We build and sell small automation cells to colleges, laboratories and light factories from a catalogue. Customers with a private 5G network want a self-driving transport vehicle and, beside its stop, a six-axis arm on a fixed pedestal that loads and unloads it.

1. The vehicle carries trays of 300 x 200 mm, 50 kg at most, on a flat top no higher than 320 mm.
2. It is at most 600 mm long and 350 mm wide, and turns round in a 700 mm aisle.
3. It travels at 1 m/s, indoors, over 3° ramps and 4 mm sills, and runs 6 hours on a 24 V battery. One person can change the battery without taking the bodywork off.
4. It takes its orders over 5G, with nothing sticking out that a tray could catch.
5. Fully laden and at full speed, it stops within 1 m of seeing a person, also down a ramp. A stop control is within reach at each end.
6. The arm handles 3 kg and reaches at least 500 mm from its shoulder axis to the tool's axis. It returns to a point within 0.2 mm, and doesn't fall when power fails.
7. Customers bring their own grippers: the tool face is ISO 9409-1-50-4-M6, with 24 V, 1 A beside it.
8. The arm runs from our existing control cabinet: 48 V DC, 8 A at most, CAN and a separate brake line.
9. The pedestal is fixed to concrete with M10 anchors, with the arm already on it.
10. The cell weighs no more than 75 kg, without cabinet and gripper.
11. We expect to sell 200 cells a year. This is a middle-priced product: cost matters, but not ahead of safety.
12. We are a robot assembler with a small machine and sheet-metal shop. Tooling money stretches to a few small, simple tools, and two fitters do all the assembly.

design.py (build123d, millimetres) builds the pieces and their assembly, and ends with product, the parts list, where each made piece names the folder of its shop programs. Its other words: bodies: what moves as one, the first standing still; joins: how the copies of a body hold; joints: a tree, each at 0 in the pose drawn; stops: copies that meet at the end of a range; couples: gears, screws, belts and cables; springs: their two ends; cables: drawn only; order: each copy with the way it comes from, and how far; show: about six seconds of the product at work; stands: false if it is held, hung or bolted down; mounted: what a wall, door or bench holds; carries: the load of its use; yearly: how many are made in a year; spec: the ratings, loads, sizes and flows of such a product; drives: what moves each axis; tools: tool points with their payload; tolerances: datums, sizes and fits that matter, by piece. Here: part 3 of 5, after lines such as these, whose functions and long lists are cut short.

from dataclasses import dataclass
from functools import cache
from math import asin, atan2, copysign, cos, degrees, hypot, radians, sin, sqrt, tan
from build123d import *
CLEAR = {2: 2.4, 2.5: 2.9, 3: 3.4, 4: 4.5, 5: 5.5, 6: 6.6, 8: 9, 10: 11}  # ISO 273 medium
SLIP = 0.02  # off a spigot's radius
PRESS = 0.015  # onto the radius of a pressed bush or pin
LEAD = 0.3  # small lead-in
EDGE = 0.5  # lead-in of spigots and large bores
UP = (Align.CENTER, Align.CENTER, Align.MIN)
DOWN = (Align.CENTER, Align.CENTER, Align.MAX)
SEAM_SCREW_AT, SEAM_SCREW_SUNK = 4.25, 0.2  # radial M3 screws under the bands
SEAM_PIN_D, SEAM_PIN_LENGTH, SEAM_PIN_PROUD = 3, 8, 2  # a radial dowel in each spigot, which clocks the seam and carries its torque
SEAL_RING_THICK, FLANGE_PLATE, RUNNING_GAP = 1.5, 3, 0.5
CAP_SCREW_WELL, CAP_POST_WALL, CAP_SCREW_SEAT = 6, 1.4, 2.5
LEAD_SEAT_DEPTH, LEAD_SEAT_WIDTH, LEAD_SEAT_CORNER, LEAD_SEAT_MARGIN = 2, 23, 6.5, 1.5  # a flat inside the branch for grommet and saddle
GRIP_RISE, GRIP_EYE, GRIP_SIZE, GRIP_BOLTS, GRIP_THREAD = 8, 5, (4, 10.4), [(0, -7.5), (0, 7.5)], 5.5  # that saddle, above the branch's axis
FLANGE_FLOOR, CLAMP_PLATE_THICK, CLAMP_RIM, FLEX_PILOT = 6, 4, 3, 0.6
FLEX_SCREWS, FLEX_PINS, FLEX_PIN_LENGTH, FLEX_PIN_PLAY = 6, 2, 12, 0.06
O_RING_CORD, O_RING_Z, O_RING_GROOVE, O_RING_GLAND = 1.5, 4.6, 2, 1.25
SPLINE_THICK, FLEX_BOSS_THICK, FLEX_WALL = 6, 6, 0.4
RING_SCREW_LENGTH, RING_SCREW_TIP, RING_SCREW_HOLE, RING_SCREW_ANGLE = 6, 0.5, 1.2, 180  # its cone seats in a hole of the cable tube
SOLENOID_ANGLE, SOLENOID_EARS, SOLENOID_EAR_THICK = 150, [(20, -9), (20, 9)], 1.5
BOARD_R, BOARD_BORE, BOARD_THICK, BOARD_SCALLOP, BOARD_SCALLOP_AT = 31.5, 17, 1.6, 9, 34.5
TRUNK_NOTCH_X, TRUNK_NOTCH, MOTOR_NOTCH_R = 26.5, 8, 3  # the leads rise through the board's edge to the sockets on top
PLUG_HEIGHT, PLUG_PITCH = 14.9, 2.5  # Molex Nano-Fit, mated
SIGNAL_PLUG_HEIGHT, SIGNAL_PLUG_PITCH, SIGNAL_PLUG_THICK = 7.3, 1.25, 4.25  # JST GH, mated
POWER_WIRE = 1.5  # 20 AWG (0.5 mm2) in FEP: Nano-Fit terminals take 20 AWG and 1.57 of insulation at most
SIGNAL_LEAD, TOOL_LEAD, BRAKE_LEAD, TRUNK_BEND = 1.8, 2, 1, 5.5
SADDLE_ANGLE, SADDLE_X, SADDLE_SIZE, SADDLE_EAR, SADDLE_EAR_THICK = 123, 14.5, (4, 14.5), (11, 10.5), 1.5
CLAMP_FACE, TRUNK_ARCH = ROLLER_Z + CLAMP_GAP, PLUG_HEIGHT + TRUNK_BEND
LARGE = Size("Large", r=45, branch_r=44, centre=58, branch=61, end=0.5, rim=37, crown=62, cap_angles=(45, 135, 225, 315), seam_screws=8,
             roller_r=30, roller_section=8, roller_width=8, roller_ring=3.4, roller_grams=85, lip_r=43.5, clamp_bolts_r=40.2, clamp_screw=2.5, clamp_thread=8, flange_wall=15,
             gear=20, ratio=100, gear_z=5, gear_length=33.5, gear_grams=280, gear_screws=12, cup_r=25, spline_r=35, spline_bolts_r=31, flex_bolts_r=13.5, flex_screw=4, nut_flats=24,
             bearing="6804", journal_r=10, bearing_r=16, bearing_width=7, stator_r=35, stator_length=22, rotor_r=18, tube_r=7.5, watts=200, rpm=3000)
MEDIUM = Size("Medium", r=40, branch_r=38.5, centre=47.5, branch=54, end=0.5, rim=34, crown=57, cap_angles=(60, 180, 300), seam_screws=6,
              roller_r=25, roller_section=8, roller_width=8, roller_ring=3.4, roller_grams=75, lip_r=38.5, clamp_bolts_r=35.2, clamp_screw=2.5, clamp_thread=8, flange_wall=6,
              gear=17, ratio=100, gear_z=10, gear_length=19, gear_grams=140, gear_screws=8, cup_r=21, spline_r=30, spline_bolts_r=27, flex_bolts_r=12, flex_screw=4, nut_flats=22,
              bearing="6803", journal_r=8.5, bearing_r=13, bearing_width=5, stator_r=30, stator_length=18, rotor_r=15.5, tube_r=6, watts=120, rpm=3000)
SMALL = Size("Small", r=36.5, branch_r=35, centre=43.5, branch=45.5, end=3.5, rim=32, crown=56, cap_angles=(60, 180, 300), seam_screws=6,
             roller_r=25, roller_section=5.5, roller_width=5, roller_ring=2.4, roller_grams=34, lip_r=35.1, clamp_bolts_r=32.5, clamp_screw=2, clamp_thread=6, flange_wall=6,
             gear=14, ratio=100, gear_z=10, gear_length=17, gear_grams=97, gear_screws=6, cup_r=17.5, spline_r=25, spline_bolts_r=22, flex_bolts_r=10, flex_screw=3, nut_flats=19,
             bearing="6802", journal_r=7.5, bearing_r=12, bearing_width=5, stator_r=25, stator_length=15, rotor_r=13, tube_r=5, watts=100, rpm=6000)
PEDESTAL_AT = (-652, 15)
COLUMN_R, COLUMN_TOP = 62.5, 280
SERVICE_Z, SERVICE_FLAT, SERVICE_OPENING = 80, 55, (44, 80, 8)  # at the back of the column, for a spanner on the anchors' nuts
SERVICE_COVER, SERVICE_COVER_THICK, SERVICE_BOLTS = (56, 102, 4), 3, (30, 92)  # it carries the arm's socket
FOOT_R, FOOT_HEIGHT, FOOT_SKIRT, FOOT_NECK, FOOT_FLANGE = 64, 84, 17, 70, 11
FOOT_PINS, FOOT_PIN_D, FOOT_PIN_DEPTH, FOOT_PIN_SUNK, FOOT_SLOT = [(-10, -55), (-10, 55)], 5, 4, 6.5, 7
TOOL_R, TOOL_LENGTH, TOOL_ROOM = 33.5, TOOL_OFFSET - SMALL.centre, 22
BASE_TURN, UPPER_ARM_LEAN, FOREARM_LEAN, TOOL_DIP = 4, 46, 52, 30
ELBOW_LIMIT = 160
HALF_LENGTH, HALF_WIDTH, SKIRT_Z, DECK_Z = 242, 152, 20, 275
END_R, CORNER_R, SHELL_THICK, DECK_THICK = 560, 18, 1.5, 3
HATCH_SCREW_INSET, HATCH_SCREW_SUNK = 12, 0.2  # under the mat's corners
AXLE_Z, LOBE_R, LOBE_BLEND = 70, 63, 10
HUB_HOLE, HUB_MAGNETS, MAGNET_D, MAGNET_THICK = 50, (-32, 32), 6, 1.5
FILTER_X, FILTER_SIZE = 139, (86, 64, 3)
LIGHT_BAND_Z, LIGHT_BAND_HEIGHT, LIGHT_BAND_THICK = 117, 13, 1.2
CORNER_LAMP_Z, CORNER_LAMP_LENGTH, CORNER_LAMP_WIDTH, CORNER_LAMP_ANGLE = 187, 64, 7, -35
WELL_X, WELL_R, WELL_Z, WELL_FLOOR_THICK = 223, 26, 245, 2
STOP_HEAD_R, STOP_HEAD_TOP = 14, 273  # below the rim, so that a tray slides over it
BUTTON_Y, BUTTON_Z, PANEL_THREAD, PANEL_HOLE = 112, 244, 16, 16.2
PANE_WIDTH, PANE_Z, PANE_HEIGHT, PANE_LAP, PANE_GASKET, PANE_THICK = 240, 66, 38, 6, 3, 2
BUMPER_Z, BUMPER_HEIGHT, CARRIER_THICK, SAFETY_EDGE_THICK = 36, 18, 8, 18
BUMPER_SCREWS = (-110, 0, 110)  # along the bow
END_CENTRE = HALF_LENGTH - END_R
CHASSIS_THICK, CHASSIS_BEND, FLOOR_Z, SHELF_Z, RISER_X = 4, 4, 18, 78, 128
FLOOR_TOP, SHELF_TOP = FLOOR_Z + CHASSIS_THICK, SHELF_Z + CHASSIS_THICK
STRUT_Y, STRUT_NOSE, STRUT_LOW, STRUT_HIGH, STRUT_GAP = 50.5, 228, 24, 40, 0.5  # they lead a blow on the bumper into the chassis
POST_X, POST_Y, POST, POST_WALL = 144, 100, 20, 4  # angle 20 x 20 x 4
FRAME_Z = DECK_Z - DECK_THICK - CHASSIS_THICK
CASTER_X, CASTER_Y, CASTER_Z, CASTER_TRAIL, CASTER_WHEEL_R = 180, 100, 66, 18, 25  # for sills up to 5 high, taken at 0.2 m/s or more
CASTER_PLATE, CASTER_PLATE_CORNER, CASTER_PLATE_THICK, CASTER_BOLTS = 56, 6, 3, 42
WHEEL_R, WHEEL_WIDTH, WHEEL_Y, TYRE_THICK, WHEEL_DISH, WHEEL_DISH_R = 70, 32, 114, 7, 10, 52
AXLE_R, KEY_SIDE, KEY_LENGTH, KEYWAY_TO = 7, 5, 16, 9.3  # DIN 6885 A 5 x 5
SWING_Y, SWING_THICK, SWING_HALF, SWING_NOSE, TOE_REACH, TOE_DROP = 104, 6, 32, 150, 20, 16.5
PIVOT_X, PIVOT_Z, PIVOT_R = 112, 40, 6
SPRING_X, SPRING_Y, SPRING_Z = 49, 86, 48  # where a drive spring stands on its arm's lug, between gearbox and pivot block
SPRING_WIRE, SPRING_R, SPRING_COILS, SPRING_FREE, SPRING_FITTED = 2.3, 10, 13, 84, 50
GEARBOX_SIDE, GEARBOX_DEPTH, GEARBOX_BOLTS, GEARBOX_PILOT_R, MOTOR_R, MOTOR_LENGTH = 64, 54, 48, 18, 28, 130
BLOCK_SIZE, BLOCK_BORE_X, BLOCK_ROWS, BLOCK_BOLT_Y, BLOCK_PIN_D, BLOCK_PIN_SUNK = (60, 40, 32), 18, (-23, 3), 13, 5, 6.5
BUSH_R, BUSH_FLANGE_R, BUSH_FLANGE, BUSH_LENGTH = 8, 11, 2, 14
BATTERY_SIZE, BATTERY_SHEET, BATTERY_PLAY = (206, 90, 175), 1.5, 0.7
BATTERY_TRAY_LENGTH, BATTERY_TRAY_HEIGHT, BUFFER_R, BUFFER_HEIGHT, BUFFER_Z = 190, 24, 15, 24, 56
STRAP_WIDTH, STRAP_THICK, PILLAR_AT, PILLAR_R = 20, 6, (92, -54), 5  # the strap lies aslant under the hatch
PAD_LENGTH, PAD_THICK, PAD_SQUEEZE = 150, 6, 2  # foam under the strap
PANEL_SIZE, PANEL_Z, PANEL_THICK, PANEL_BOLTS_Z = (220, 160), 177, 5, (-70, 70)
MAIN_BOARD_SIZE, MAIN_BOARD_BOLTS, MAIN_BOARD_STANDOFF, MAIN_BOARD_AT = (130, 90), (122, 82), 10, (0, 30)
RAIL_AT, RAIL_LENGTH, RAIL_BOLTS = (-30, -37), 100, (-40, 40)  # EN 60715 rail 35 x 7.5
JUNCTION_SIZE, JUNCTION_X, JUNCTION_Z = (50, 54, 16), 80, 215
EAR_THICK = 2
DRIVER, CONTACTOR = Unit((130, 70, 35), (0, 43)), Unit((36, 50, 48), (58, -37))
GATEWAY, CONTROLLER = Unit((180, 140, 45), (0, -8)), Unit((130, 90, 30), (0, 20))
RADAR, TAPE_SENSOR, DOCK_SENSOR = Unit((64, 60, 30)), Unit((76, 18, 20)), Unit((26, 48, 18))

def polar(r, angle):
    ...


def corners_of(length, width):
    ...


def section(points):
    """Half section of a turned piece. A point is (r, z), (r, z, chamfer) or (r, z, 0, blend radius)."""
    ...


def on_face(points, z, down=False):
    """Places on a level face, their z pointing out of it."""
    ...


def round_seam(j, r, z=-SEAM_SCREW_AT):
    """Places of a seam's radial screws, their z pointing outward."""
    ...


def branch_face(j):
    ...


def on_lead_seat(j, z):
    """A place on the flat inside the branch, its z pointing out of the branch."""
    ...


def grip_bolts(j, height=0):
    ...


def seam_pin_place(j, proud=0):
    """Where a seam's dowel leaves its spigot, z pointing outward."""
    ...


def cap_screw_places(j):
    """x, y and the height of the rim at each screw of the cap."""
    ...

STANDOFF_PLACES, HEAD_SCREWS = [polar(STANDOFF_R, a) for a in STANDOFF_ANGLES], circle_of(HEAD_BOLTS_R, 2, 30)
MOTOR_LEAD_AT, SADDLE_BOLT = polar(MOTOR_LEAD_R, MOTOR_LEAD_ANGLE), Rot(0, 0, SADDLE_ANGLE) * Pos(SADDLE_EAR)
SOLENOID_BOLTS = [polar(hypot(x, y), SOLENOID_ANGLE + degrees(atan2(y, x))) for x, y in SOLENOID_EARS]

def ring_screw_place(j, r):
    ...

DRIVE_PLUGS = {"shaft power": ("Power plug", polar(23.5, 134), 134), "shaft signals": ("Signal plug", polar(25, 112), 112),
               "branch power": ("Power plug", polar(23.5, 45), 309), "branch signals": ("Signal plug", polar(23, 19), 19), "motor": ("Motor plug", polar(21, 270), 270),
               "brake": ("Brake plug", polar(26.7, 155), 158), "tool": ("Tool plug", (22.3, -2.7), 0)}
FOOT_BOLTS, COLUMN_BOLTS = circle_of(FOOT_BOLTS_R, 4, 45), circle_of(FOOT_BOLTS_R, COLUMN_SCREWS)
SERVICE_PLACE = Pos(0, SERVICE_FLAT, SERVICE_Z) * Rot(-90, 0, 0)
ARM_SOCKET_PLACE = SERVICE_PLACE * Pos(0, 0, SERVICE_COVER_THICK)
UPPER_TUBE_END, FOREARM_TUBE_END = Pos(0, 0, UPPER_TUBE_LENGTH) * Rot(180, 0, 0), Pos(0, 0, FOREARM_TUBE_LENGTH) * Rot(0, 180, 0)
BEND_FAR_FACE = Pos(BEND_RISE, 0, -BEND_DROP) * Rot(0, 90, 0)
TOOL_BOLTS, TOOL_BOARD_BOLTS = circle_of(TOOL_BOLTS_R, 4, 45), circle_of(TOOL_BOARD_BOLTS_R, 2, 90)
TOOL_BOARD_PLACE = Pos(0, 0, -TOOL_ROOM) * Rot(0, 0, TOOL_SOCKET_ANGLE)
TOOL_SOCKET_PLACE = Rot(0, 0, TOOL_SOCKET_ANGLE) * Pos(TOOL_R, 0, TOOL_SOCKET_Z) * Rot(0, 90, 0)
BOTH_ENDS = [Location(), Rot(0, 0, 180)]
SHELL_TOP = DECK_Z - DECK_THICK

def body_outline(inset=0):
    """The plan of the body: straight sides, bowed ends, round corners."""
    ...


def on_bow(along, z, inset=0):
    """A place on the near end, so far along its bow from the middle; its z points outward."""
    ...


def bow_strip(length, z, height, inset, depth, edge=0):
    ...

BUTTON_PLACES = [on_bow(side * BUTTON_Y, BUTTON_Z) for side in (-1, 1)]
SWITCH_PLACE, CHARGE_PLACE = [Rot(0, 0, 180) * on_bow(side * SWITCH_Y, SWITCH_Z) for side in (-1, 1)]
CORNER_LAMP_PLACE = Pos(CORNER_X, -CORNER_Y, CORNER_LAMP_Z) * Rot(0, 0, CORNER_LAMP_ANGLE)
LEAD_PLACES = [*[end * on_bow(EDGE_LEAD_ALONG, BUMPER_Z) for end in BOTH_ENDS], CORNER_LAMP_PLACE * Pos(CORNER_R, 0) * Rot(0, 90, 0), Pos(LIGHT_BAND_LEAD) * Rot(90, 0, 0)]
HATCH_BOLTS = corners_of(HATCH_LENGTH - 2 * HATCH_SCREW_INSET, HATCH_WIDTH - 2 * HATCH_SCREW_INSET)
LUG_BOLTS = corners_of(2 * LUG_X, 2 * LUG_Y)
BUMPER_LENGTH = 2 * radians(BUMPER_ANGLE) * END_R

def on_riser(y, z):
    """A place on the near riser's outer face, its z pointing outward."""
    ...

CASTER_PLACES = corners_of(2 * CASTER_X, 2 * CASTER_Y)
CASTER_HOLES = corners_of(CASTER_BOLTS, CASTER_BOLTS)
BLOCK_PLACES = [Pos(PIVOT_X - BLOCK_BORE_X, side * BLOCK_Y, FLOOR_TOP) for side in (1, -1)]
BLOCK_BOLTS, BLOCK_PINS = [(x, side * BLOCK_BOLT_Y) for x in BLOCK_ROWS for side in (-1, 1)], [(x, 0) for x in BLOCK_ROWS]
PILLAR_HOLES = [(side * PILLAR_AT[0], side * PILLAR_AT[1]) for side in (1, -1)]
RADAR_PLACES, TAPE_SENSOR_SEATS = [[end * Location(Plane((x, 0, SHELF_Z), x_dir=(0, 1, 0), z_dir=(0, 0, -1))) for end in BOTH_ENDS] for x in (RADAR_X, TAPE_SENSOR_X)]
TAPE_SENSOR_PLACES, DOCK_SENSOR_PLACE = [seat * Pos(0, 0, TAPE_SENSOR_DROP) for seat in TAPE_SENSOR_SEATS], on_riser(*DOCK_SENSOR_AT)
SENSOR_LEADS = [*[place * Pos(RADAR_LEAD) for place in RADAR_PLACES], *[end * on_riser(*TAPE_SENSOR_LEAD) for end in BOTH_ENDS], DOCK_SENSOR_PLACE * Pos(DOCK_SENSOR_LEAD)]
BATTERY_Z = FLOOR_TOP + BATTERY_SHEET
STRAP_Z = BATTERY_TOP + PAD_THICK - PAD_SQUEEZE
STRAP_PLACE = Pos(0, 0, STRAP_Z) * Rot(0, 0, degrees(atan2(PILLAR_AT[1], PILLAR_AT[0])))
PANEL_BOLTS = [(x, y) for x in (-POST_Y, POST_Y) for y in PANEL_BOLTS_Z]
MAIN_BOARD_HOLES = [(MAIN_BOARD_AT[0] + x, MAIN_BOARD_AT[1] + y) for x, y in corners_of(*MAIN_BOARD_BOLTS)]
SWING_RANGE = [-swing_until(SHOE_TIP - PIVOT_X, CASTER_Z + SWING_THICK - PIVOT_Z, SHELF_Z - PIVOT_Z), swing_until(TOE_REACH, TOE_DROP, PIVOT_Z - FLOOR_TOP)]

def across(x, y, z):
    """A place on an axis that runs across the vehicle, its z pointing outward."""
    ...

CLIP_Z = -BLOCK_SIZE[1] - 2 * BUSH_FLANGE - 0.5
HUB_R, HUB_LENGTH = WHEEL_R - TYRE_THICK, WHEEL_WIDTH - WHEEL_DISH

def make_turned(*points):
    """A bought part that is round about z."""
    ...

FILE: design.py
@cache
def make_panel_nut():
    with BuildPart() as nut:
        with BuildSketch():
            RegularPolygon(9.5, 6, major_radius=False)
            Circle(PANEL_THREAD / 2, mode=Mode.SUBTRACT)
        extrude(amount=3)
    return nut.part


def make_stop_button(head):
    top, r = STOP_HEAD_TOP - WELL_Z, PANEL_THREAD / 2
    if head:
        return make_turned((0, 2), (9.5, 2), (9.5, top - 11), (STOP_HEAD_R, top - 9), (STOP_HEAD_R, top, 0, 2), (0, top))
    return make_turned((0, -32), (r - 0.8, -32), (r - 0.8, -10), (r, -10), (r, 0), (10.5, 0), (10.5, 2), (0, 2))


def make_ringed_button(cap):
    r = PANEL_THREAD / 2
    if cap:
        return make_turned((0, 0), (6.7, 0), (6.7, 2, LEAD), (0, 2))
    return make_turned((0, -24), (r - 0.8, -24), (r - 0.8, -10), (r, -10), (r, 0), (9, 0), (9, 1.6, EDGE), (6.8, 1.6), (6.8, 0), (0, 0))


@cache
def make_light_band():
    with BuildPart() as band:
        extrude(Pos(0, 0, LIGHT_BAND_Z) * (body_outline(-LIGHT_BAND_THICK) - body_outline()), amount=LIGHT_BAND_HEIGHT, dir=(0, 0, 1))
    return band.part


@cache
def make_corner_lamp():
    with BuildPart() as lamp:
        with BuildSketch(Plane.YZ):
            SlotOverall(CORNER_LAMP_LENGTH, CORNER_LAMP_WIDTH, rotation=90)
        extrude(amount=CORNER_R + 1.5)
        Cylinder(CORNER_R, 2 * CORNER_LAMP_LENGTH, rotation=(0, 0, 180), mode=Mode.SUBTRACT)
    return lamp.part


def make_safety_edge():
    return bow_strip(BUMPER_LENGTH, BUMPER_Z, BUMPER_HEIGHT, -CARRIER_THICK - SAFETY_EDGE_THICK, SAFETY_EDGE_THICK, 4)


ANTENNA_ALONG, ANTENNA_INSET = 75, SHELL_THICK + PANE_GASKET + PANE_THICK


def make_antenna():
    return bow_strip(70, PANE_Z, 20, ANTENNA_INSET, 1)


@cache
def make_unit(unit):
    length, width, height = unit.size
    with BuildPart() as case:
        with BuildSketch():
            RectangleRounded(length + 24, min(width, 16), 4)
            with Locations(unit.ears):
                Circle(CLEAR[4] / 2, mode=Mode.SUBTRACT)
        extrude(amount=EAR_THICK)
        with BuildSketch():
            RectangleRounded(length, width, 3)
        extrude(amount=height)
        chamfer(case.edges().group_by(Axis.Z)[-1], 1)
    return case.part


@cache
def make_rail():
    with BuildPart() as rail:
        with BuildSketch(Plane.YZ):
            Polygon((-13.5, 0), (13.5, 0), (13.5, 6.5), (17.5, 6.5), (17.5, 7.5), (12.5, 7.5), (12.5, 1), (-12.5, 1), (-12.5, 7.5), (-17.5, 7.5), (-17.5, 6.5), (-13.5, 6.5), align=None)
        extrude(amount=RAIL_LENGTH / 2, both=True)
        with Locations([(x, 0) for x in RAIL_BOLTS]):
            Hole(CLEAR[4] / 2)
    return rail.part


RELAY_SIZE = (45, 80, 52)


@cache
def make_safety_relay():
    with BuildPart() as relay:
        with Locations((0, 0, 4)):
            Box(*RELAY_SIZE, align=UP)
        with BuildSketch(Plane.YZ):  # its foot grips the rail's lips
            Polygon((-16, 4), (16, 4), (16, 6.5), (17.5, 6.5), (17.5, 7.5), (-17.5, 7.5), (-17.5, 6.5), (-16, 6.5), align=None)
        extrude(amount=RAIL_LENGTH / 2, both=True, mode=Mode.SUBTRACT)
    return relay.part


@cache
def make_battery():
    with BuildPart() as battery:
        Box(*BATTERY_SIZE, align=UP)
        fillet(battery.edges(), 4)
    return battery.part


GEARBOX_SHOULDER_R = 10


@cache
def make_gearmotor_case():
    """About its output axis z, from the face that is screwed to the swing arm; the motor stands toward -y."""
    with BuildPart() as case:
        with BuildSketch():
            RectangleRounded(GEARBOX_SIDE, GEARBOX_SIDE, 5)
        extrude(amount=-GEARBOX_DEPTH)
        Cylinder(GEARBOX_PILOT_R, 4, align=UP)
        with Locations(Pos(0, -GEARBOX_SIDE / 2, -GEARBOX_DEPTH / 2) * Rot(90, 0, 0)):
            Cylinder(MOTOR_R - 2, 8, align=UP)
            with Locations((0, 0, 8)):
                Cylinder(MOTOR_R, MOTOR_LENGTH - 8, align=UP)
        revolve(section([(0, -40.1), (20.05, -40.1), (20.05, -9.9), (GEARBOX_SHOULDER_R + 0.05, -9.9), (GEARBOX_SHOULDER_R + 0.05, 4), (0, 4)]), Axis.Z, mode=Mode.SUBTRACT)
        with Locations(corners_of(GEARBOX_BOLTS, GEARBOX_BOLTS)):
            Cylinder(2.5, 12, align=DOWN, mode=Mode.SUBTRACT)
    return case.part


WHEEL_SEAT = WHEEL_Y - SWING_Y
AXLE_END = WHEEL_SEAT + HUB_LENGTH - 0.5
KEY_PLACE = Pos(AXLE_R - 3, 0, WHEEL_SEAT + HUB_LENGTH / 2) * Rot(0, 90, 0)


@cache
def make_key():
    with BuildPart() as key:
        with BuildSketch():
            SlotOverall(KEY_LENGTH, KEY_SIDE)
        extrude(amount=KEY_SIDE)
    return key.part


@cache
def make_gearmotor_output():
    with BuildPart() as output:
        revolve(section([(0, -40), (20, -40), (20, -10), (GEARBOX_SHOULDER_R, -10), (GEARBOX_SHOULDER_R, WHEEL_SEAT), (AXLE_R - SLIP, WHEEL_SEAT), (AXLE_R - SLIP, AXLE_END, EDGE),
                         (2.5, AXLE_END), (2.5, AXLE_END - 12), (0, AXLE_END - 12)]), Axis.Z)
        with Locations(KEY_PLACE):
            add(make_key(), mode=Mode.SUBTRACT)
    return output.part


@cache
def make_caster_plate():
    with BuildPart() as plate:
        with BuildSketch():
            RectangleRounded(CASTER_PLATE, CASTER_PLATE, CASTER_PLATE_CORNER)
            with Locations(CASTER_HOLES):
                Circle(CLEAR[6] / 2, mode=Mode.SUBTRACT)
        extrude(amount=-CASTER_PLATE_THICK)
        revolve(section([(0, -1), (17, -1), (17, -8), (5, -8), (5, -12.1), (8, -12.1), (8, -14), (0, -14)]), Axis.Z)
    return plate.part


CASTER_AXLE = across(-CASTER_TRAIL, 0, CASTER_WHEEL_R - CASTER_Z)


@cache
def make_caster_fork():
    axle = CASTER_WHEEL_R - CASTER_Z
    with BuildPart() as fork:
        with BuildSketch(Plane.XZ):
            Polygon((12, -9), (-16, -9), (-CASTER_TRAIL - 7, axle - 6), (-CASTER_TRAIL + 4, axle - 6), align=None)
        extrude(amount=13, both=True)
        with Locations((0, 0, -12)):
            Box(100, 20.4, 100, align=DOWN, mode=Mode.SUBTRACT)
        with Locations((0, 0, -8)):
            Cylinder(17, 4, align=DOWN)
        Cylinder(5.05, 12, align=DOWN, mode=Mode.SUBTRACT)
        with Locations(CASTER_AXLE):
            Cylinder(3, 22)
    return fork.part


def make_caster_wheel():
    return make_turned((3.05, -10), (CASTER_WHEEL_R, -10, 0, 4), (CASTER_WHEEL_R, 10, 0, 4), (3.05, 10))


@cache
def make_junction_box():
    with BuildPart() as box:
        with BuildSketch():
            RectangleRounded(*JUNCTION_SIZE[:2], 3)
        extrude(amount=JUNCTION_SIZE[2])
        chamfer(box.edges().group_by(Axis.Z)[-1], 1)
    return box.part


CABLE_CLIP_EYE = 6.5  # from the wall


@cache
def make_cable_clip():
    with BuildPart() as clip:
        Box(12, 12, 1.5, align=UP)
        Box(6, 7, CABLE_CLIP_EYE + 3.5, align=UP)
        with Locations((0, 0, CABLE_CLIP_EYE)):
            Cylinder(2, 6, rotation=(0, 90, 0), mode=Mode.SUBTRACT)
    return clip.part


def make_pivot_bush():
    return make_turned((PIVOT_R, -BUSH_LENGTH), (BUSH_R + PRESS, -BUSH_LENGTH, EDGE), (BUSH_R + PRESS, 0), (BUSH_FLANGE_R, 0), (BUSH_FLANGE_R, BUSH_FLANGE), (PIVOT_R, BUSH_FLANGE))


@cache
def make_clip():
    """DIN 6799 9."""
    with BuildPart() as clip:
        with BuildSketch():
            Circle(9.25)
            Circle(4.5, mode=Mode.SUBTRACT)
            Polygon((0, -3.8), (4, -3.8), (10, -5), (10, 5), (4, 3.8), (0, 3.8), align=None, mode=Mode.SUBTRACT)
        extrude(amount=1.1)
    return clip.part


# ================================================================ where each copy stands, and when it goes in
places, bodies, joins, joints, couples, drives, stops, springs, order = {}, {"pedestal": []}, [], [], [], [], [], [], []


def put(piece, body, *where):
    """Gives a body copies of a piece, and returns their names."""
    taken = places.setdefault(piece, [])
    names = [f"{piece}-{len(taken) + k + 1}" for k in range(len(where))]
    taken += where
    bodies.setdefault(body, []).extend(names)
    return names


def point(frame, *local):
    return [round(v, 3) for v in (frame * Pos(*local)).position]


def way(frame, *local):
    return [round(v, 6) for v in (frame * Pos(*local)).position - frame.position]


def step(copies, frame=Location(), travel=40, z=1):
    """The copies come in along the frame's z."""
    return {"put": copies, "from": way(frame, 0, 0, z), "travel": travel}


def fasten(piece, body, where, travel=25):
    """Screws, nuts or studs that all come in the same way."""
    return step(put(piece, body, *where), where[0], travel)


def join(first, second, how):
    joins.extend([a, b, how] for a in first for b in second)


def hinge(name, on, moves, frame, span=None, **more):
    joints.append({"name": name, "type": "hinge", "on": on, "moves": moves, "at": point(frame, 0, 0, 0), "axis": way(frame, 0, 0, 1), **({"range": span} if span else {}), **more})


def group(name, *steps):
    order.append({"group": name, "steps": list(steps)})
    return ["@" + name]


# ---------------------------------------------------------------- the arm's frames, from the foot out
PEDESTAL = Pos(*PEDESTAL_AT, 0)
FOOT = PEDESTAL * Pos(0, 0, COLUMN_TOP)
FOOT_SEAT = FOOT * Pos(0, 0, FOOT_HEIGHT)
BASE = FOOT_SEAT * Rot(0, 0, BASE_TURN - 90)
SHOULDER_SEAT = BASE * branch_face(LARGE)
SHOULDER_JOINT = SHOULDER_SEAT * Rot(0, 0, 180 + UPPER_ARM_LEAN)
UPPER_TUBE = SHOULDER_JOINT * branch_face(LARGE)
ELBOW_BRANCH = UPPER_TUBE * UPPER_TUBE_END
ELBOW = ELBOW_BRANCH * branch_face(MEDIUM).inverse()
ELBOW_BEND = UPPER_ARM_LEAN + FOREARM_LEAN
BEND = ELBOW * Rot(0, 0, 180 - ELBOW_BEND)
FOREARM_TUBE = BEND * BEND_FAR_FACE
WRIST_1_BRANCH = FOREARM_TUBE * FOREARM_TUBE_END
WRIST_1 = WRIST_1_BRANCH * branch_face(SMALL).inverse()
WRIST_1_SEAT = WRIST_1 * Rot(0, 0, -90 - FOREARM_LEAN)
WRIST_2 = WRIST_1_SEAT * branch_face(SMALL).inverse()
WRIST_2_SEAT = WRIST_2 * Rot(0, 0, 180 - TOOL_DIP)
WRIST_3 = WRIST_2_SEAT * branch_face(SMALL).inverse()
TOOL = WRIST_3 * Rot(0, 0, 180)
# Rated and peak N m, degrees a second. At 70 % through the gear the motors give 44, 26 and 11 N m continuously; the gears bear 49, 27 and 7.7 on average.
GEARING = {LARGE: (44, 56, 180), MEDIUM: (24, 28, 180), SMALL: (7.7, 12, 360)}
# N m at which the brake star slips: 1.4 times or more what it holds at full reach. A stop at speed gives 86, 46 and 21 N m at most, where the gears bear 147, 71 and 35.
SLIP_TORQUE = {LARGE: 0.6, MEDIUM: 0.32, SMALL: 0.15}
CLAMP_SCREWS = {2: "Clamp ring screw", 2.5: "Large clamp ring screw"}


def seam_pin(j, spigot, body, seat):
    """The dowel that is pressed into a spigot."""
    pin = fasten("Seam pin", body, [seat * seam_pin_place(j, SEAM_PIN_PROUD - SEAM_PIN_LENGTH)], 12)
    join(pin["put"], spigot, "press")
    return pin


def build_joint(name, j, case, case_body, seat, output_body, span, case_moves=False):
    """One joint, built on the bench: case is the housing's frame and seat the output flange's."""
    motor_body, size = f"{name} rotor", j.name
    fixed = lambda piece, *where: put(piece, case_body, *[case * place for place in where or [Location()]])
    fast = lambda piece, z=0: put(piece, motor_body, case * Pos(0, 0, z))
    slow = lambda piece, z=0: put(piece, output_body, seat * Pos(0, 0, z))
    screws = lambda piece, points, z, down=False, travel=90: fasten(piece, case_body, [case * place for place in on_face(points, z, down)], travel)
    from_cap, from_output = (lambda copies: step(copies, case, 120)), (lambda copies: step(copies, case, 120, -1))

    housing, stator, rotor, shaft = fixed(f"{size} housing"), fixed(f"{size} stator"), fast(f"{size} rotor"), fast(f"{size} motor shaft")
    cover, grommet = fixed(f"{size} rear cover"), fixed(f"{size} lead grommet", Pos(*MOTOR_LEAD_AT, j.cover_top))
    front, rear = [fixed(f"{size} shaft bearing outer", Pos(0, 0, z)) + fast(f"{size} shaft bearing inner", z) for z in (j.front_bearing, j.rear_bearing)]
    star, clutch, motor_ring = fast(f"{size} brake star", j.star), fast(f"{size} tolerance ring"), fast(f"{size} motor encoder ring")
    spline, cup, cam = fixed(f"{size} circular spline"), slow(f"{size} flexspline"), fast(f"{size} wave generator")
    flange, dish, v_ring = slow(f"{size} output flange"), slow(f"{size} clamp plate"), slow(f"{size} V-ring")
    pins = put(f"Gear pin {j.flex_screw}", output_body, *[seat * Pos(x, y, j.gear_z - (CLAMP_PLATE_THICK + FLEX_PIN_LENGTH) / 2) for x, y in j.flex_pins])
    ring_turn = case * Rot(0, 0, RING_SCREW_ANGLE)  # to the low side of the rim, where a key reaches the screw
    tube, code_ring = put(f"{size} cable tube", output_body, ring_turn), put(f"{size} output encoder ring", output_body, ring_turn)
    bush = put(f"{size} cable bush", output_body, seat * Pos(0, 0, j.recess) * Rot(180, 0, 0))
    board, plate = fixed("Drive board", Pos(0, 0, j.board)), fixed("Cable plate", Pos(0, 0, j.cable_plate))
    plugs = [copy for piece, at, angle in DRIVE_PLUGS.values() for copy in fixed(piece, Pos(*at, j.board_top) * Rot(0, 0, angle))]
    guide = fixed("Guide bearing outer", Pos(0, 0, j.guide_top)) + slow("Guide bearing inner", j.guide_top)
    window_grommet, branch = fixed("Window grommet", on_lead_seat(j, j.window)), case * branch_face(j)
    # Only stator, rotor and cable tube are bonded. With the nut off, wave generator and pole ring are drawn off the shaft's ends, and the rear bearing floats in its cover.
    for outer, inner, how in ((housing, stator, "glue"), (rotor, shaft, "glue"), (dish, tube, "glue"),  # retaining compound; a V-block holds the tube square while it sets
                              (front[1:] + rear[1:] + cam + motor_ring, shaft, "press"), (housing, front[:1] + window_grommet, "press"), (plate, guide[:1], "press"),
                              (clutch, star + shaft, "clamp"), (dish, pins + bush, "press"), (v_ring, tube, "press"), (cover, grommet, "press"), (board, plugs, "solder")):
        join(outer, inner, how)

    spindle = group(f"{name} spindle", {"put": shaft}, from_cap(rotor))
    brake = group(f"{name} brake star", {"put": star}, from_cap(clutch))
    carrier = group(f"{name} clamp plate", {"put": dish}, from_cap(pins), from_cap(tube), {"put": v_ring, "in_place": "opened"})
    output = group(f"{name} output", {"put": flange}, seam_pin(j, flange, output_body, seat), {"put": slow(f"{size} O-ring", O_RING_Z), "in_place": "opened"})
    drive = group(f"{name} drive board", {"put": board}, from_cap(plugs))
    plate_steps = [{"put": plate}, from_output(guide), from_output(fixed("Encoder head", Pos(0, 0, j.cable_plate))), screws("Encoder head screw", HEAD_SCREWS, j.tube_top, travel=10)]
    if span:
        plate_steps += [from_cap(fixed("Cable saddle", Pos(0, 0, j.tube_top) * Rot(0, 0, SADDLE_ANGLE))),
                        fasten("Saddle screw", case_body, [case * Pos(0, 0, j.tube_top + SADDLE_EAR_THICK) * SADDLE_BOLT], 15)]
    reader = group(f"{name} cable plate", *plate_steps)
    steps = [{"put": housing}, from_cap(front), from_cap(stator), from_cap(spindle), from_cap(rear), from_cap(fixed(f"{size} wave washer")), from_cap(cover), from_cap(grommet),
             screws("Rear cover screw", [polar(j.cover_bolts_r, a) for a in j.cover_angles], j.cover_top),
             from_cap(brake), from_cap(motor_ring), from_cap(fixed("Brake solenoid", Pos(0, 0, j.cover_top) * Rot(0, 0, SOLENOID_ANGLE))),
             screws("Solenoid screw", SOLENOID_BOLTS, j.cover_top + SOLENOID_EAR_THICK),
             from_output(fast(f"{size} cam spacer")), from_output(cam), from_output(fast(f"{size} cam nut")),  # with thread locker, against a mandrel in the shaft's tail
             from_output(spline + cup), screws("Gear screw", j.spline_bolts, j.web - SPLINE_THICK, True),
             from_output(carrier), from_output(fixed(f"{size} output bearing outer") + slow(f"{size} output bearing inner")), from_output(fixed(f"{size} clamp ring")),
             screws(CLAMP_SCREWS[j.clamp_screw], j.clamp_bolts, FLANGE_PLATE + RUNNING_GAP, True), from_output(slow(f"{size} shim")), from_output(output),
             fasten(f"Flange screw M{j.flex_screw}", output_body, [seat * place for place in on_face(j.flex_bolts, j.recess, True)]), from_output(bush),
             screws("Lower standoff", STANDOFF_PLACES, j.cover_top), from_cap(drive), screws("Upper standoff", STANDOFF_PLACES, j.board_top), from_cap(code_ring),
             fasten("Ring screw", output_body, [ring_turn * ring_screw_place(j, j.tube_r - (RING_SCREW_HOLE - RING_SCREW_TIP) / 2 + RING_SCREW_LENGTH)], 12),
             from_cap(reader), screws("Cable plate screw", STANDOFF_PLACES, j.tube_top),
             step(window_grommet, branch), step(fixed("Branch saddle", on_lead_seat(j, j.centre + GRIP_RISE)), branch),
             fasten("Branch saddle screw", case_body, [case * place for place in grip_bolts(j, SADDLE_EAR_THICK)])]
    if span:
        mouth = slow(f"{size} cable bush", j.tube_top)
    else:  # the endless axis
        mouth = slow("Slip ring rotor", j.tube_top) + fixed("Slip ring stator", Pos(0, 0, j.tube_top))
        join(mouth[1:], plate, "glue")
    join(mouth[:1], tube, "press")  # by its rubber, so that it lifts out again
    steps.append(from_cap(mouth))

    hinge(name, *((output_body, case_body) if case_moves else (case_body, output_body)), case, span)
    hinge(motor_body, case_body, motor_body, case)
    couples.append({"follows": motor_body, "drive": name, "ratio": j.ratio if case_moves else -j.ratio, "between": cam + cup, "unit": True})
    drives.append({"joint": name, "by": stator + rotor, **dict(zip(("rated", "peak", "speed"), GEARING[j])), "brake": True})
    return group(f"{name} joint", *steps)


def close_seam(j, body, seat, band, r=None, screw="Seam screw"):
    """The radial screws of a collar, and the band that covers them."""
    order.extend(fasten(screw, body, [seat * place], 15) for place in round_seam(j, (r or j.rebate_r) - SEAM_SCREW_SUNK))
    if band:
        order.append({"put": put(band, body, seat), "in_place": "opened"})


def link_tube(piece, body, *ends):
    """A tube with the dowel in each of its two spigots."""
    tube = put(piece, body, ends[0][1])
    return step(group(piece.lower(), {"put": tube}, *[seam_pin(j, tube, body, seat) for j, seat in ends]), ends[0][1])


def seal(piece, body, seat):
    copy = put(piece, body, seat)
    order.append({"put": copy, "in_place": "opened"})
    return copy


FULL_TURNS = [-360, 360]
AXES = [("base", LARGE, BASE, "shoulder link", FOOT_SEAT, "pedestal", FULL_TURNS, True),
        ("shoulder", LARGE, SHOULDER_JOINT, "upper arm", SHOULDER_SEAT, "shoulder link", FULL_TURNS, True),
        ("elbow", MEDIUM, ELBOW, "upper arm", BEND, "forearm", [ELBOW_BEND - ELBOW_LIMIT, ELBOW_BEND + ELBOW_LIMIT]),
        ("wrist 1", SMALL, WRIST_1, "forearm", WRIST_1_SEAT, "wrist link 1", FULL_TURNS),
        ("wrist 2", SMALL, WRIST_2, "wrist link 1", WRIST_2_SEAT, "wrist link 2", FULL_TURNS),
        ("wrist 3", SMALL, WRIST_3, "wrist link 2", TOOL, "tool", None)]
modules = [build_joint(*axis) for axis in AXES]

floor_plate, column = put("Floor plate", "pedestal", PEDESTAL), put("Column", "pedestal", PEDESTAL)
foot_pins = put("Foot pin", "pedestal", *[FOOT * Pos(x, y, -FOOT_PIN_SUNK) for x, y in FOOT_PINS])
join(foot_pins, column, "press")  # a light m6 fit in reamed blind holes, where the foot shuts them in
order += [{"put": floor_plate}, step(column), fasten("Column screw", "pedestal", [PEDESTAL * place for place in on_face(COLUMN_BOLTS, EDGE, True)], 40),
          step(foot_pins), step(put("Foot", "pedestal", FOOT)), fasten("Foot screw", "pedestal", [FOOT * place for place in on_face(FOOT_BOLTS, FOOT_FLANGE)], 90), step(modules[0])]
close_seam(LARGE, "pedestal", FOOT_SEAT, "Large black band")
order.append(step(modules[1], SHOULDER_SEAT))
close_seam(LARGE, "shoulder link", SHOULDER_SEAT, "Large black band")
order.append(link_tube("Upper arm tube", "upper arm", (LARGE, UPPER_TUBE), (MEDIUM, ELBOW_BRANCH)))
close_seam(LARGE, "upper arm", UPPER_TUBE, "Large grey band")
seal("Large seal ring", "upper arm", UPPER_TUBE)
order.append(step(modules[2], UPPER_TUBE))
close_seam(MEDIUM, "upper arm", ELBOW_BRANCH, "Medium band")
order.append(step(put("Forearm bend", "forearm", BEND), BEND, z=-1))
close_seam(MEDIUM, "forearm", BEND, "Medium band")
order.append(link_tube("Forearm tube", "forearm", (SMALL, FOREARM_TUBE), (SMALL, WRIST_1_BRANCH)))
close_seam(SMALL, "forearm", FOREARM_TUBE, "Small band", screw="Forearm screw")
seal("Small seal ring", "forearm", FOREARM_TUBE)
for module, body, seat in zip(modules[3:], ("forearm", "wrist link 1", "wrist link 2"), (WRIST_1_BRANCH, WRIST_1_SEAT, WRIST_2_SEAT)):
    order.append(step(module, seat, z=-1))
    close_seam(SMALL, body, seat, "Small band", screw="Forearm screw" if body == "forearm" else "Seam screw")
seal("Small seal ring", "forearm", WRIST_1_BRANCH)
tool_end = group("tool end", {"put": put("Tool flange", "tool", TOOL)}, step(put("Tool board", "tool", TOOL * TOOL_BOARD_PLACE), TOOL),
                 fasten("Tool board screw", "tool", [TOOL * TOOL_BOARD_PLACE * place for place in on_face(TOOL_BOARD_BOLTS, BOARD_THICK)]),
                 fasten("Tool socket", "tool", [TOOL * TOOL_SOCKET_PLACE]))
order.append(step(tool_end, TOOL, z=-1))
close_seam(SMALL, "tool", TOOL, None, TOOL_R)
for number, (*_, seat, body, _) in enumerate(AXES[3:], 1):
    join(seal("Wrist ring", body, seat), [f"Small output flange-{number}"], "press")  # stretched on
for _, j, case, body, *_ in AXES:  # the leads are tied in each branch, threaded seam by seam, and plugged in from above before each cap goes on
    order += [step(put(f"{j.name} cap", body, case), case), fasten("Cap screw", body, [case * Pos(x, y, z + CAP_SCREW_SEAT) for x, y, z in cap_screw_places(j)], 45)]
service = PEDESTAL * SERVICE_PLACE  # it comes off again on site, to anchor the pedestal
socket_cover = group("service cover", {"put": put("Service cover", "pedestal", service)}, fasten("Arm socket", "pedestal", [PEDESTAL * ARM_SOCKET_PLACE]),
                     fasten("Panel nut", "pedestal", [service * Rot(180, 0, 0)]))

order += [step(socket_cover, service), fasten("Service cover screw", "pedestal", [service * place for place in on_face(corners_of(*SERVICE_BOLTS), SERVICE_COVER_THICK)])]

# ---------------------------------------------------------------- the vehicle
TRAVEL = [-180, 600]
joints.append({"name": "vehicle", "type": "turn-slide", "on": "pedestal", "moves": "chassis", "at": [0, 0, 0], "axis": [1, 0, 0], "about": [0, 0, 1],
               "range": {"slide": TRAVEL, "turn": [-180, 180]}})
aboard = lambda piece, *where: put(piece, "chassis", *where or [Location()])
chassis, tray, top_frame = aboard("Chassis"), aboard("Battery tray", Pos(0, 0, FLOOR_TOP)), aboard("Top frame", Pos(0, 0, FRAME_Z))
posts = aboard("Post", *[end * Pos(POST_X, y + POST / 2, 0) * Rot(0, 0, 180) for end in BOTH_ENDS for y in (-POST_Y, POST_Y)])
join(chassis, tray, "weld")  # stitch welds
struts = aboard("Bumper strut", *[end * Pos(0, y, 0) * Rot(90, 0, 0) for end in BOTH_ENDS for y in (-STRUT_Y, STRUT_Y + CHASSIS_THICK)])
pads = aboard("Caster pad", *[Pos(x, y, CASTER_Z) for x, y in CASTER_PLACES[:2]])
join(chassis + top_frame, posts, "weld")  # fillet welds
join(chassis, struts + pads, "weld")
build = [{"put": chassis}, step(tray), step(posts), step(top_frame), step(struts + pads, travel=70, z=-1)]


def caster(number, body):
    """The steps that screw a caster under its pad or shoe."""
    place, fork, wheel = Pos(*CASTER_PLACES[number - 1], CASTER_Z), f"caster fork {number}", f"caster wheel {number}"
    hinge(f"caster swivel {number}", body, fork, place)
    hinge(f"caster roll {number}", fork, wheel, place * CASTER_AXLE)
    return [step(put("Caster plate", body, place) + put("Caster fork", fork, place) + put("Caster wheel", wheel, place * CASTER_AXLE), travel=80, z=-1),
            fasten("Caster screw", body, [place * bolt for bolt in on_face(CASTER_HOLES, -CASTER_PLATE_THICK, True)], 80)]


build += caster(1, "chassis") + caster(2, "chassis")
for side, s, turn, block_place, number in zip(("left", "right"), (1, -1), BOTH_ENDS, BLOCK_PLACES, (4, 3)):
    arm_body, wheel_body = f"{side} swing arm", f"{side} wheel"
    pivot, gearbox, wheel = [turn * across(*at) for at in ((s * PIVOT_X, SWING_Y, PIVOT_Z), (0, SWING_Y, AXLE_Z), (0, WHEEL_Y, AXLE_Z))]
    arm = put("Swing arm", arm_body, Pos(0, s * (SWING_Y + SWING_THICK / 2), 0) * Rot(90, 0, 0) * Pos(0, 0, -SWING_THICK / 2))
    shoe = put("Caster shoe", arm_body, Pos(0, 0, CASTER_Z + SWING_THICK / 2) * Rot(90 - 90 * s, 0, 0) * Pos(0, 0, -SWING_THICK / 2))
    pin, block = put("Pivot pin", arm_body, pivot), aboard("Pivot block", block_place)
    bush_places = [block_place * across(BLOCK_BORE_X, 0, PIVOT_Z - FLOOR_TOP) * Rot(flip, 0, 0) * Pos(0, 0, BLOCK_SIZE[1] / 2) for flip in (0, 180)]
    bushes, dowels = aboard("Pivot bush", *bush_places), aboard("Block pin", *[block_place * place for place in on_face(BLOCK_PINS, BLOCK_PIN_SUNK, True)])
    gearmotor = put("Gearmotor case", arm_body, gearbox) + put("Gearmotor output", wheel_body, gearbox)
    hub, tyre = put("Wheel hub", wheel_body, wheel), put("Tyre", wheel_body, wheel)
    spring_seat, rod_foot = [turn * Pos(s * SPRING_X, SPRING_Y, z) for z in (SPRING_Z, FLOOR_TOP)]
    lug, spring, rod = put("Arm lug", arm_body, spring_seat * Pos(0, 0, -SWING_THICK)), aboard("Drive spring", spring_seat), aboard("Guide rod", rod_foot)
    springs.append({"copy": spring[0], "from": [arm_body, point(spring_seat, 0, 0, 0)], "to": ["chassis", point(spring_seat, 0, 0, SPRING_FITTED)]})
    join(arm, pin + shoe + lug, "weld")  # 3 mm fillets round the pin's head, along both sides of the shoe's tail, and over and under the lug
    join(block, bushes + dowels, "press")
    join(tyre, hub, "overmould")
    hinge(f"{side} swing", "chassis", arm_body, Pos(pivot.position) * Rot(-90, 0, 0), SWING_RANGE, holds_by="load")  # the floor sets it
    hinge(f"{side} wheel", arm_body, wheel_body, Pos(wheel.position) * Rot(-90, 0, 0))
    bearing = group(f"{side} pivot block", {"put": block}, *[step([bush], place) for bush, place in zip(bushes, bush_places)], step(dowels, z=-1))
    tyred = group(f"{side} tyred wheel", {"put": hub}, {"put": tyre, "in_place": "poured"})  # it is injected round the hub
    unit = group(f"{side} drive", {"put": arm}, step(shoe), step(pin, pivot, 70), step(lug, pivot, 60, -1), step(gearmotor, gearbox, 50, -1),
                 fasten("Gearbox screw", arm_body, [gearbox * place for place in on_face(corners_of(GEARBOX_BOLTS, GEARBOX_BOLTS), SWING_THICK)]),
                 fasten("Wheel key", wheel_body, [gearbox * KEY_PLACE], 10), step(tyred, wheel), fasten("Axle washer", wheel_body, [wheel * Pos(0, 0, HUB_LENGTH)]),
                 fasten("Axle screw", wheel_body, [wheel * Pos(0, 0, HUB_LENGTH + 3)]), *caster(number, arm_body), step(bearing, pivot, 60, -1),
                 {"put": put("Pivot clip", arm_body, pivot * Pos(0, 0, CLIP_Z - 1.1)), "from": way(pivot, -1, 0, 0), "travel": 16})
    build += [{"put": unit, "path": [[0, 0, CHASSIS_THICK], [0, s * 120, 0]]},  # in from the side, and down onto its dowels
              fasten("Suspension screw", "chassis", [block_place * place for place in on_face(BLOCK_BOLTS, -CHASSIS_THICK, True)]),
              *[{"put": copy, "path": [[0, 0, 120], [0, s * 120, 0]]} for copy in (spring, rod)],  # in over the wheel
              fasten("Rod screw with thread lock", "chassis", [rod_foot * Pos(0, 0, -CHASSIS_THICK) * Rot(180, 0, 0)], 70)]
    stops += [{"joint": f"{side} swing", "at": angle, "between": piece + chassis} for angle, piece in zip(SWING_RANGE, (shoe, arm))]
    drives.append({"joint": f"{side} wheel", "by": gearmotor, "rated": 8, "peak": 16, "speed": 820, "brake": True})

FRONT_PANEL, REAR_PANEL = [end * Location(Plane((POST_X, 0, PANEL_Z), x_dir=(0, 1, 0), z_dir=(1, 0, 0))) for end in BOTH_ENDS]
MAIN_BOARD = FRONT_PANEL * Pos(*MAIN_BOARD_AT, PANEL_THICK - MAIN_BOARD_STANDOFF) * Rot(0, 180, 0)
RAIL = FRONT_PANEL * Pos(*RAIL_AT, PANEL_THICK)
DRIVER_PLACE, CONTACTOR_PLACE, GATEWAY_PLACE = [panel * Pos(*unit.at, PANEL_THICK) for panel, unit in ((FRONT_PANEL, DRIVER), (FRONT_PANEL, CONTACTOR), (REAR_PANEL, GATEWAY))]
CONTROLLER_PLACE = REAR_PANEL * Pos(*CONTROLLER.at) * Rot(0, 180, 0)


def mount(piece, unit, place, screw="Unit screw"):
    return [step(aboard(piece, place), place), fasten(screw, "chassis", [place * ear for ear in on_face(unit.ears, EAR_THICK)], 60)]


drive_panel, rail, relay = aboard("Drive panel", FRONT_PANEL), aboard("Mounting rail", RAIL), aboard("Safety relay", RAIL)
board_standoffs = aboard("Board standoff", *[FRONT_PANEL * place for place in on_face(MAIN_BOARD_HOLES, PANEL_THICK, True)])
join(board_standoffs, drive_panel, "press")
join(relay, rail, "clamp")
panels = [group("drive panel", {"put": drive_panel}, step(board_standoffs, FRONT_PANEL), step(aboard("Main board", MAIN_BOARD), MAIN_BOARD),
                fasten("Main board screw", "chassis", [MAIN_BOARD * place for place in on_face(corners_of(*MAIN_BOARD_BOLTS), BOARD_THICK)]),
                step(rail, RAIL), fasten("Rail screw", "chassis", [RAIL * Pos(x, 0, 1) for x in RAIL_BOLTS]), {"put": relay, "from": way(RAIL, -1, 0, 0), "travel": RAIL_LENGTH},
                *mount("Motor driver", DRIVER, DRIVER_PLACE), *mount("Contactor", CONTACTOR, CONTACTOR_PLACE)),
          group("radio panel", {"put": aboard("Radio panel", REAR_PANEL)}, *mount("Gateway", GATEWAY, GATEWAY_PLACE), *mount("Controller", CONTROLLER, CONTROLLER_PLACE))]
build += [step(aboard("Battery pillar", *[Pos(hole) for hole in PILLAR_HOLES]), travel=220), fasten("Pillar screw", "chassis", on_face(PILLAR_HOLES, FLOOR_Z, True))]
for lead in SENSOR_LEADS:
    grommet = fasten("Sensor grommet", "chassis", [lead * Pos(0, 0, -CHASSIS_THICK) * Rot(180, 0, 0)], 12)
    join(chassis, grommet["put"], "press")
    build.append(grommet)
build += mount("Dock sensor", DOCK_SENSOR, DOCK_SENSOR_PLACE)
for end, radar, seat, tape_sensor, panel, place in zip(BOTH_ENDS, RADAR_PLACES, TAPE_SENSOR_SEATS, TAPE_SENSOR_PLACES, panels, (FRONT_PANEL, REAR_PANEL)):
    riser = end * on_riser(0, BUFFER_Z) * Pos(0, 0, -CHASSIS_THICK)
    buffer = aboard("Battery buffer", riser)
    join(chassis, buffer, "glue")
    build.append(step(buffer, riser, 12, -1))
    build += [fasten("Sensor standoff", "chassis", [seat * ear for ear in on_face(TAPE_SENSOR.ears, 0)]), *mount("Radar", RADAR, radar),
              *mount("Tape sensor", TAPE_SENSOR, tape_sensor, "Sensor screw"), step(panel, place, 110),
              fasten("Panel screw", "chassis", [place * bolt for bolt in on_face(PANEL_BOLTS, PANEL_THICK)])]

shell, rim = aboard("Shell"), aboard("Deck rim", Pos(0, 0, SHELL_TOP))
well_walls, well_floors = aboard("Well wall", *BOTH_ENDS), aboard("Well floor", *BOTH_ENDS)
lugs = aboard("Shell lug", *[Pos(x, y, SHELF_TOP) * Rot(0, 0, 0 if y > 0 else 180) for x, y in LUG_BOLTS])
join(shell, rim + well_walls + well_floors + lugs, "weld")  # TIG; the outside seams are ground flush
for wall, floor in zip(well_walls, well_floors):
    join([wall], [floor, *rim], "weld")  # all round, so that the stop button stands in a tight, stiff cup
dress = [{"put": shell}, step(well_walls), step(well_floors, z=-1, travel=270), step(lugs, z=-1, travel=80), step(rim)]


def stick(piece, onto, place, outward, travel=20):
    """A piece that is held by adhesive."""
    copy = aboard(piece, place)
    join(copy, onto, "glue")
    dress.append(step(copy, outward, travel))
    return copy


def panel_mount(pieces, place, sheet):
    """A button or socket from outside, and its nut from inside."""
    dress.extend([step([copy for piece in pieces for copy in aboard(piece, place)], place), fasten("Panel nut", "chassis", [place * Pos(0, 0, -sheet) * Rot(180, 0, 0)], 35)])


BOW_NUT = SHELL_THICK + 0.1
CHARGE_LANE, KEY_LANE, STOP_LANE, EDGE_LANE, ANTENNA_LANE = 236, 222, 208, 194, 180  # heights of the cables that clips keep off the wheels
WALL_LANES = [(1, ANTENNA_LANE), *[(-1, z) for z in (CHARGE_LANE, KEY_LANE, STOP_LANE, EDGE_LANE, ANTENNA_LANE)]]
WALL_LANE_Y, CABLE_CLIPS_X = HALF_WIDTH - SHELL_THICK - CABLE_CLIP_EYE, (-110, 10)
JUNCTION_PLACE = Pos(JUNCTION_X, SHELL_THICK - HALF_WIDTH, JUNCTION_Z) * Rot(-90, 0, 0)
for end in BOTH_ENDS:
    inward, outward = end * Rot(0, -90, 0), end * Rot(0, 90, 0)
    pane = stick("End pane", stick("Pane gasket", shell, end, inward), end, inward)
    for along in (-ANTENNA_ALONG, ANTENNA_ALONG):
        stick("Antenna", pane, end * Pos(END_CENTRE, 0) * Rot(0, 0, degrees(along / END_R)) * Pos(-END_CENTRE, 0), inward)
    carrier = aboard("Bumper carrier", end)
    dress += [step(carrier, outward), *[fasten("Bumper screw", "chassis", [end * on_bow(along, BUMPER_Z, SHELL_THICK + 0.02) * Rot(180, 0, 0)]) for along in BUMPER_SCREWS]]
    stick("Safety edge", carrier, end, outward)
    panel_mount(["Stop button body", "Stop button head"], end * Pos(WELL_X, 0, WELL_Z), WELL_FLOOR_THICK)
    side = end * across(0, HALF_WIDTH, AXLE_Z)
    for x in (-FILTER_X, FILTER_X):
        inside = side * Pos(x, 0, -SHELL_THICK) * Rot(180, 0, 0)
        stick("Vent filter", shell, inside, inside)
    stick("Side ring", shell, side, side)
    hub_cover, magnets = aboard("Hub cover", side), aboard("Cover magnet", *[side * Pos(x, 0) for x in HUB_MAGNETS])
    join(magnets, hub_cover, "glue")
    join(magnets, shell, "magnet")
    dress.append(step(group(f"hub cover {len(places['Hub cover'])}", {"put": hub_cover}, step(magnets, side, 10, -1)), side))
for place in BUTTON_PLACES:
    panel_mount(["Button bezel", "Button cap"], place, BOW_NUT)
panel_mount(["Main switch"], SWITCH_PLACE, BOW_NUT)
panel_mount(["Charge socket"], CHARGE_PLACE, BOW_NUT)
for place, piece in zip(LEAD_PLACES, ("Edge grommet", "Edge grommet", "Lamp grommet", "Lamp grommet")):
    inside = place * Pos(0, 0, -SHELL_THICK) * Rot(180, 0, 0)
    grommet = aboard(piece, inside)
    join(shell, grommet, "press")
    dress.append(step(grommet, inside, 15))
for side, z in WALL_LANES:
    for x in CABLE_CLIPS_X:
        inside = Pos(x, side * (HALF_WIDTH - SHELL_THICK), z) * Rot(side * 90, 0, 0)
        stick("Cable clip", shell, inside, inside)
stick("Junction box", shell, JUNCTION_PLACE, JUNCTION_PLACE)
stick("Corner lamp", shell, CORNER_LAMP_PLACE, CORNER_LAMP_PLACE * Rot(0, 90, 0))
light_band = aboard("Light band")
join(light_band, shell, "glue")
dress.append({"put": light_band, "in_place": "wound"})

hatch, strap, pad = aboard("Hatch", Pos(0, 0, SHELL_TOP)), aboard("Battery strap", STRAP_PLACE), aboard("Battery pad", STRAP_PLACE * Pos(0, 0, -PAD_THICK))
mat = aboard("Deck mat", Pos(0, 0, DECK_Z))
join(hatch, mat, "glue")
join(strap, pad, "glue")
build += [step(group("bodywork", *dress), travel=280), fasten("Shell screw", "chassis", on_face(LUG_BOLTS, SHELF_Z, True), 70),
          step(aboard("Battery", Pos(0, 0, BATTERY_Z)), travel=270),  # through the hatch, as it is changed
          step(group("padded strap", {"put": strap}, step(pad, z=-1)), travel=100), fasten("Strap screw", "chassis", on_face(PILLAR_HOLES, STRAP_Z + STRAP_THICK), 100),
          step(hatch), fasten("Hatch screw", "chassis", on_face(HATCH_BOLTS, DECK_Z - HATCH_SCREW_SUNK)), step(mat)]
order.append(step(group("vehicle", *build), travel=100))

# ================================================================ wiring
cables = []


def run(d, finish, route, bend=None):
    """A cable along (body, point) corners, each rounded to three diameters or more."""
    bend, spots = bend or 3.2 * d, [Vector(p) for _, p in route]
    legs = [(b - a).normalized() for a, b in zip(spots, spots[1:])]
    through = [(route[0][0], spots[0], legs[0])]
    for (body, _), spot, before, after in zip(route[1:], spots[1:], legs, legs[1:]):
        cut = bend * tan(radians(before.get_angle(after)) / 2)
        through += [(body, spot - before * cut, before), (body, spot + after * cut, after)]
    through.append((route[-1][0], spots[-1], legs[-1]))
    through = [now for now, last in zip(through, [None, *through]) if not last or (now[1] - last[1]).length > 0.5]
    cables.append({"d": d, "finish": finish, "through": [[body, [round(v, 2) for v in spot], [round(v, 3) for v in leg]] for body, spot, leg in through]})


def via(body, frame, *points):
    return [(body, point(frame, *p)) for p in points]


ENCODER_PLUG_R, ENCODER_PLUG_ANGLE = 20.5, 158  # the drive board's socket for the flat cable
ENCODER_PLUG = polar(ENCODER_PLUG_R, ENCODER_PLUG_ANGLE)
BRAKE_LEAD_RISE = (27.9, 9.6)  # beside the solenoid, where its lead rises through the board's scallop
TRUNK = {PLUG_PITCH: "black rubber", 0: "red rubber", -PLUG_PITCH: "blue rubber"}  # 0 V, 48 V, and the three cores of CAN and brake line, side by side


def from_plug(j, name, side, low_arch=False):
    """Where a lead of the trunk leaves its plug, and the height of its arch."""
    _, at, angle = DRIVE_PLUGS[f"{name} {'signals' if side < 0 else 'power'}"]
    offset, height = (0, SIGNAL_PLUG_HEIGHT) if side < 0 else (side - PLUG_PITCH / 2, PLUG_HEIGHT)
    x, y, _ = point(Pos(at) * Rot(0, 0, angle), 0, offset, 0)
    arch = j.board_top + (height + TRUNK_BEND if low_arch else TRUNK_ARCH)
    return [(x, y, j.board_top + height), (x, y, arch)], arch


def through_joint(axis, side):
    """From the board's plugs through the saddle, and into the hollow shaft."""
    _, j, case, body, *_ = axis
    lead, arch = from_plug(j, "shaft", side)
    return via(body, case, *lead) + via(body, case * Rot(0, 0, SADDLE_ANGLE), (0, side, arch), (0, side, j.tube_top - 5))


def through_window(axis, side):
    """From the board's plugs down through its notch, the window's grommet and the branch's saddle, to the branch's axis."""
    _, j, case, body, *_ = axis
    (lead, arch), notch, eye = from_plug(j, "branch", side, True), TRUNK_NOTCH_X + 2, j.r - LEAD_SEAT_DEPTH + GRIP_EYE
    return via(body, case, *lead, (notch, side, arch), (notch, side, j.window), (eye, side, j.window), (eye, side, j.centre), (j.branch + 2, side, j.centre))


def trunk(*stretches):
    """The three leads along stretches, each a route by its side; from one stretch to the next they twist round each other."""
    routes = {side: stretches[0](side) for side in TRUNK}
    for stretch in stretches[1:]:
        ends = [[Vector(route[k][1]) for route in (middle, outer)] for k, middle, outer in ((-1, routes[0], routes[PLUG_PITCH]), (0, stretch(0), stretch(PLUG_PITCH)))]
        (start, first), (end, last) = [(middle, outer - middle) for middle, outer in ends]
        row = (first + last if (first + last).length > 0.5 else first.cross(end - start)).normalized()
        for side, route in routes.items():
            route += [(stretch(0)[0][0], tuple((start + end) / 2 + row * side)), *stretch(side)]
    for side, route in routes.items():
        run(SIGNAL_LEAD if side < 0 else POWER_WIRE, TRUNK[side], route, TRUNK_BEND)


# Arm. The control box (left out) gives 48 V, fused and limited to 8 A, with a brake chopper on the arm's side of its contactor, to the keyed socket on the column.
# A second line, 48 V 0.4 A, feeds nothing but the six brake solenoids. The box's stop button makes a category 1 stop (IEC 60204-1): the drives brake the
# motors to rest, and after 0.5 s a two-channel safety timer opens both lines, so the pins drop whatever the drives do or the motors feed back.
# Two fine-stranded 20 AWG wires in FEP (200 C; with them the plugs bear 8 A) and a three-core lead (CAN, brake line) run from drive board to drive board.
# Their plugs, 6 x 6.3 and 7 x 4.3, pass the 9 mm tubes one after the other. Each board drives its motor by three phases (5 A rated, 6.5 A peak), reads the
# current both ways, switches its solenoid (0.06 A), reads the motor ring with its own chip and the encoder head by a flat cable (3.3 V), and makes 8 V and 3.3 V.
# The last board's tool outlet, behind a 1 A fuse, sends 48 V (0.6 A) and CAN through the slip ring (4 A) to the tool board, whose current-limited converter
# gives the tool's socket 24 V, 1 A. The arm has no link to the vehicle's battery.
# Vehicle. 24 V rail: battery (20 Ah, own protection, enabled by the main switch) -> main board (20 A fuse) -> contactor -> motor driver, which draws 16 A at most.
# The driver feeds each motor (7.5 A rated, 15 A peak at low speed) and, by a second cable, its encoder. Control rail: 24 V, 2.9 A (4 A fuse) from the main
# board to the controller, gateway, safety relay, brakes, sensors and lamps; 3.3 V on the board. The charge socket (5 A) feeds the battery through a 7.5 A fuse and
# a diode, so its contacts are dead when open; the charger's plug bridges a pilot pair, which the safety relay takes as a stop.
# Both stop buttons, both safety edges, both safety radars, the dock sensor, the reset button and the wheels' encoder tracks go to the safety relay. It has two
# stop outputs, each of two contacts in series: one holds the contactor, the other is the brakes' only supply (0.3 A each, by a cable of its own to each motor).
# A stop opens both, so the brakes fall in whatever the driver does or the motors feed back. The driver only asks the relay to release them, by the tracks' cable.
# The brakes (4 N m a wheel) stop 84 kg at 1.36 m/s2, and at 0.85 down a 3 degree slope. At 1 m/s the leading radar guards 0.9 m, for 0.15 m of delay and
# 0.37 m of braking (0.59 downhill); at 0.3 m/s, 0.25 m for 0.1. The relay picks the field by the wheels' speed, through the radar's cable. That cable also brings
# the warning field (2 m), which the relay passes by CAN to the controller, so that it slows down before the brakes are needed.
# The relay mutes the leading radar only if the controller asks to dock (CAN) and the dock sensor reads the coded tag in the floor, which it meets 0.2 m before
# the dock; the mute ends 0.22 m from the tag. It then allows CREEP on the level: 5 mm in the 0.1 s of edge, relay and brakes, and 0.9 mm of braking, of the edge's 10.
# All that is fixed to the shell meets in the junction box, and leaves it by one plug on the main board. That plug and the four antenna plugs on top of the
# gateway are reached through the hatch; with them out, the shell lifts off.
down_joint, out_of_window = (lambda k: lambda side: through_joint(AXES[k], side)), (lambda k: lambda side: through_window(AXES[k], side)[::-1])
trunk(down_joint(0), lambda side: via("pedestal", PEDESTAL, (side, 0, COLUMN_TOP), (side, 0, SERVICE_Z)) + via("pedestal", PEDESTAL * ARM_SOCKET_PLACE, (side, 0, -14)))
for inner, outer in ((1, 0), (3, 4), (4, 5)):
    trunk(down_joint(inner), out_of_window(outer))
trunk(lambda side: through_window(AXES[1], side), out_of_window(2))
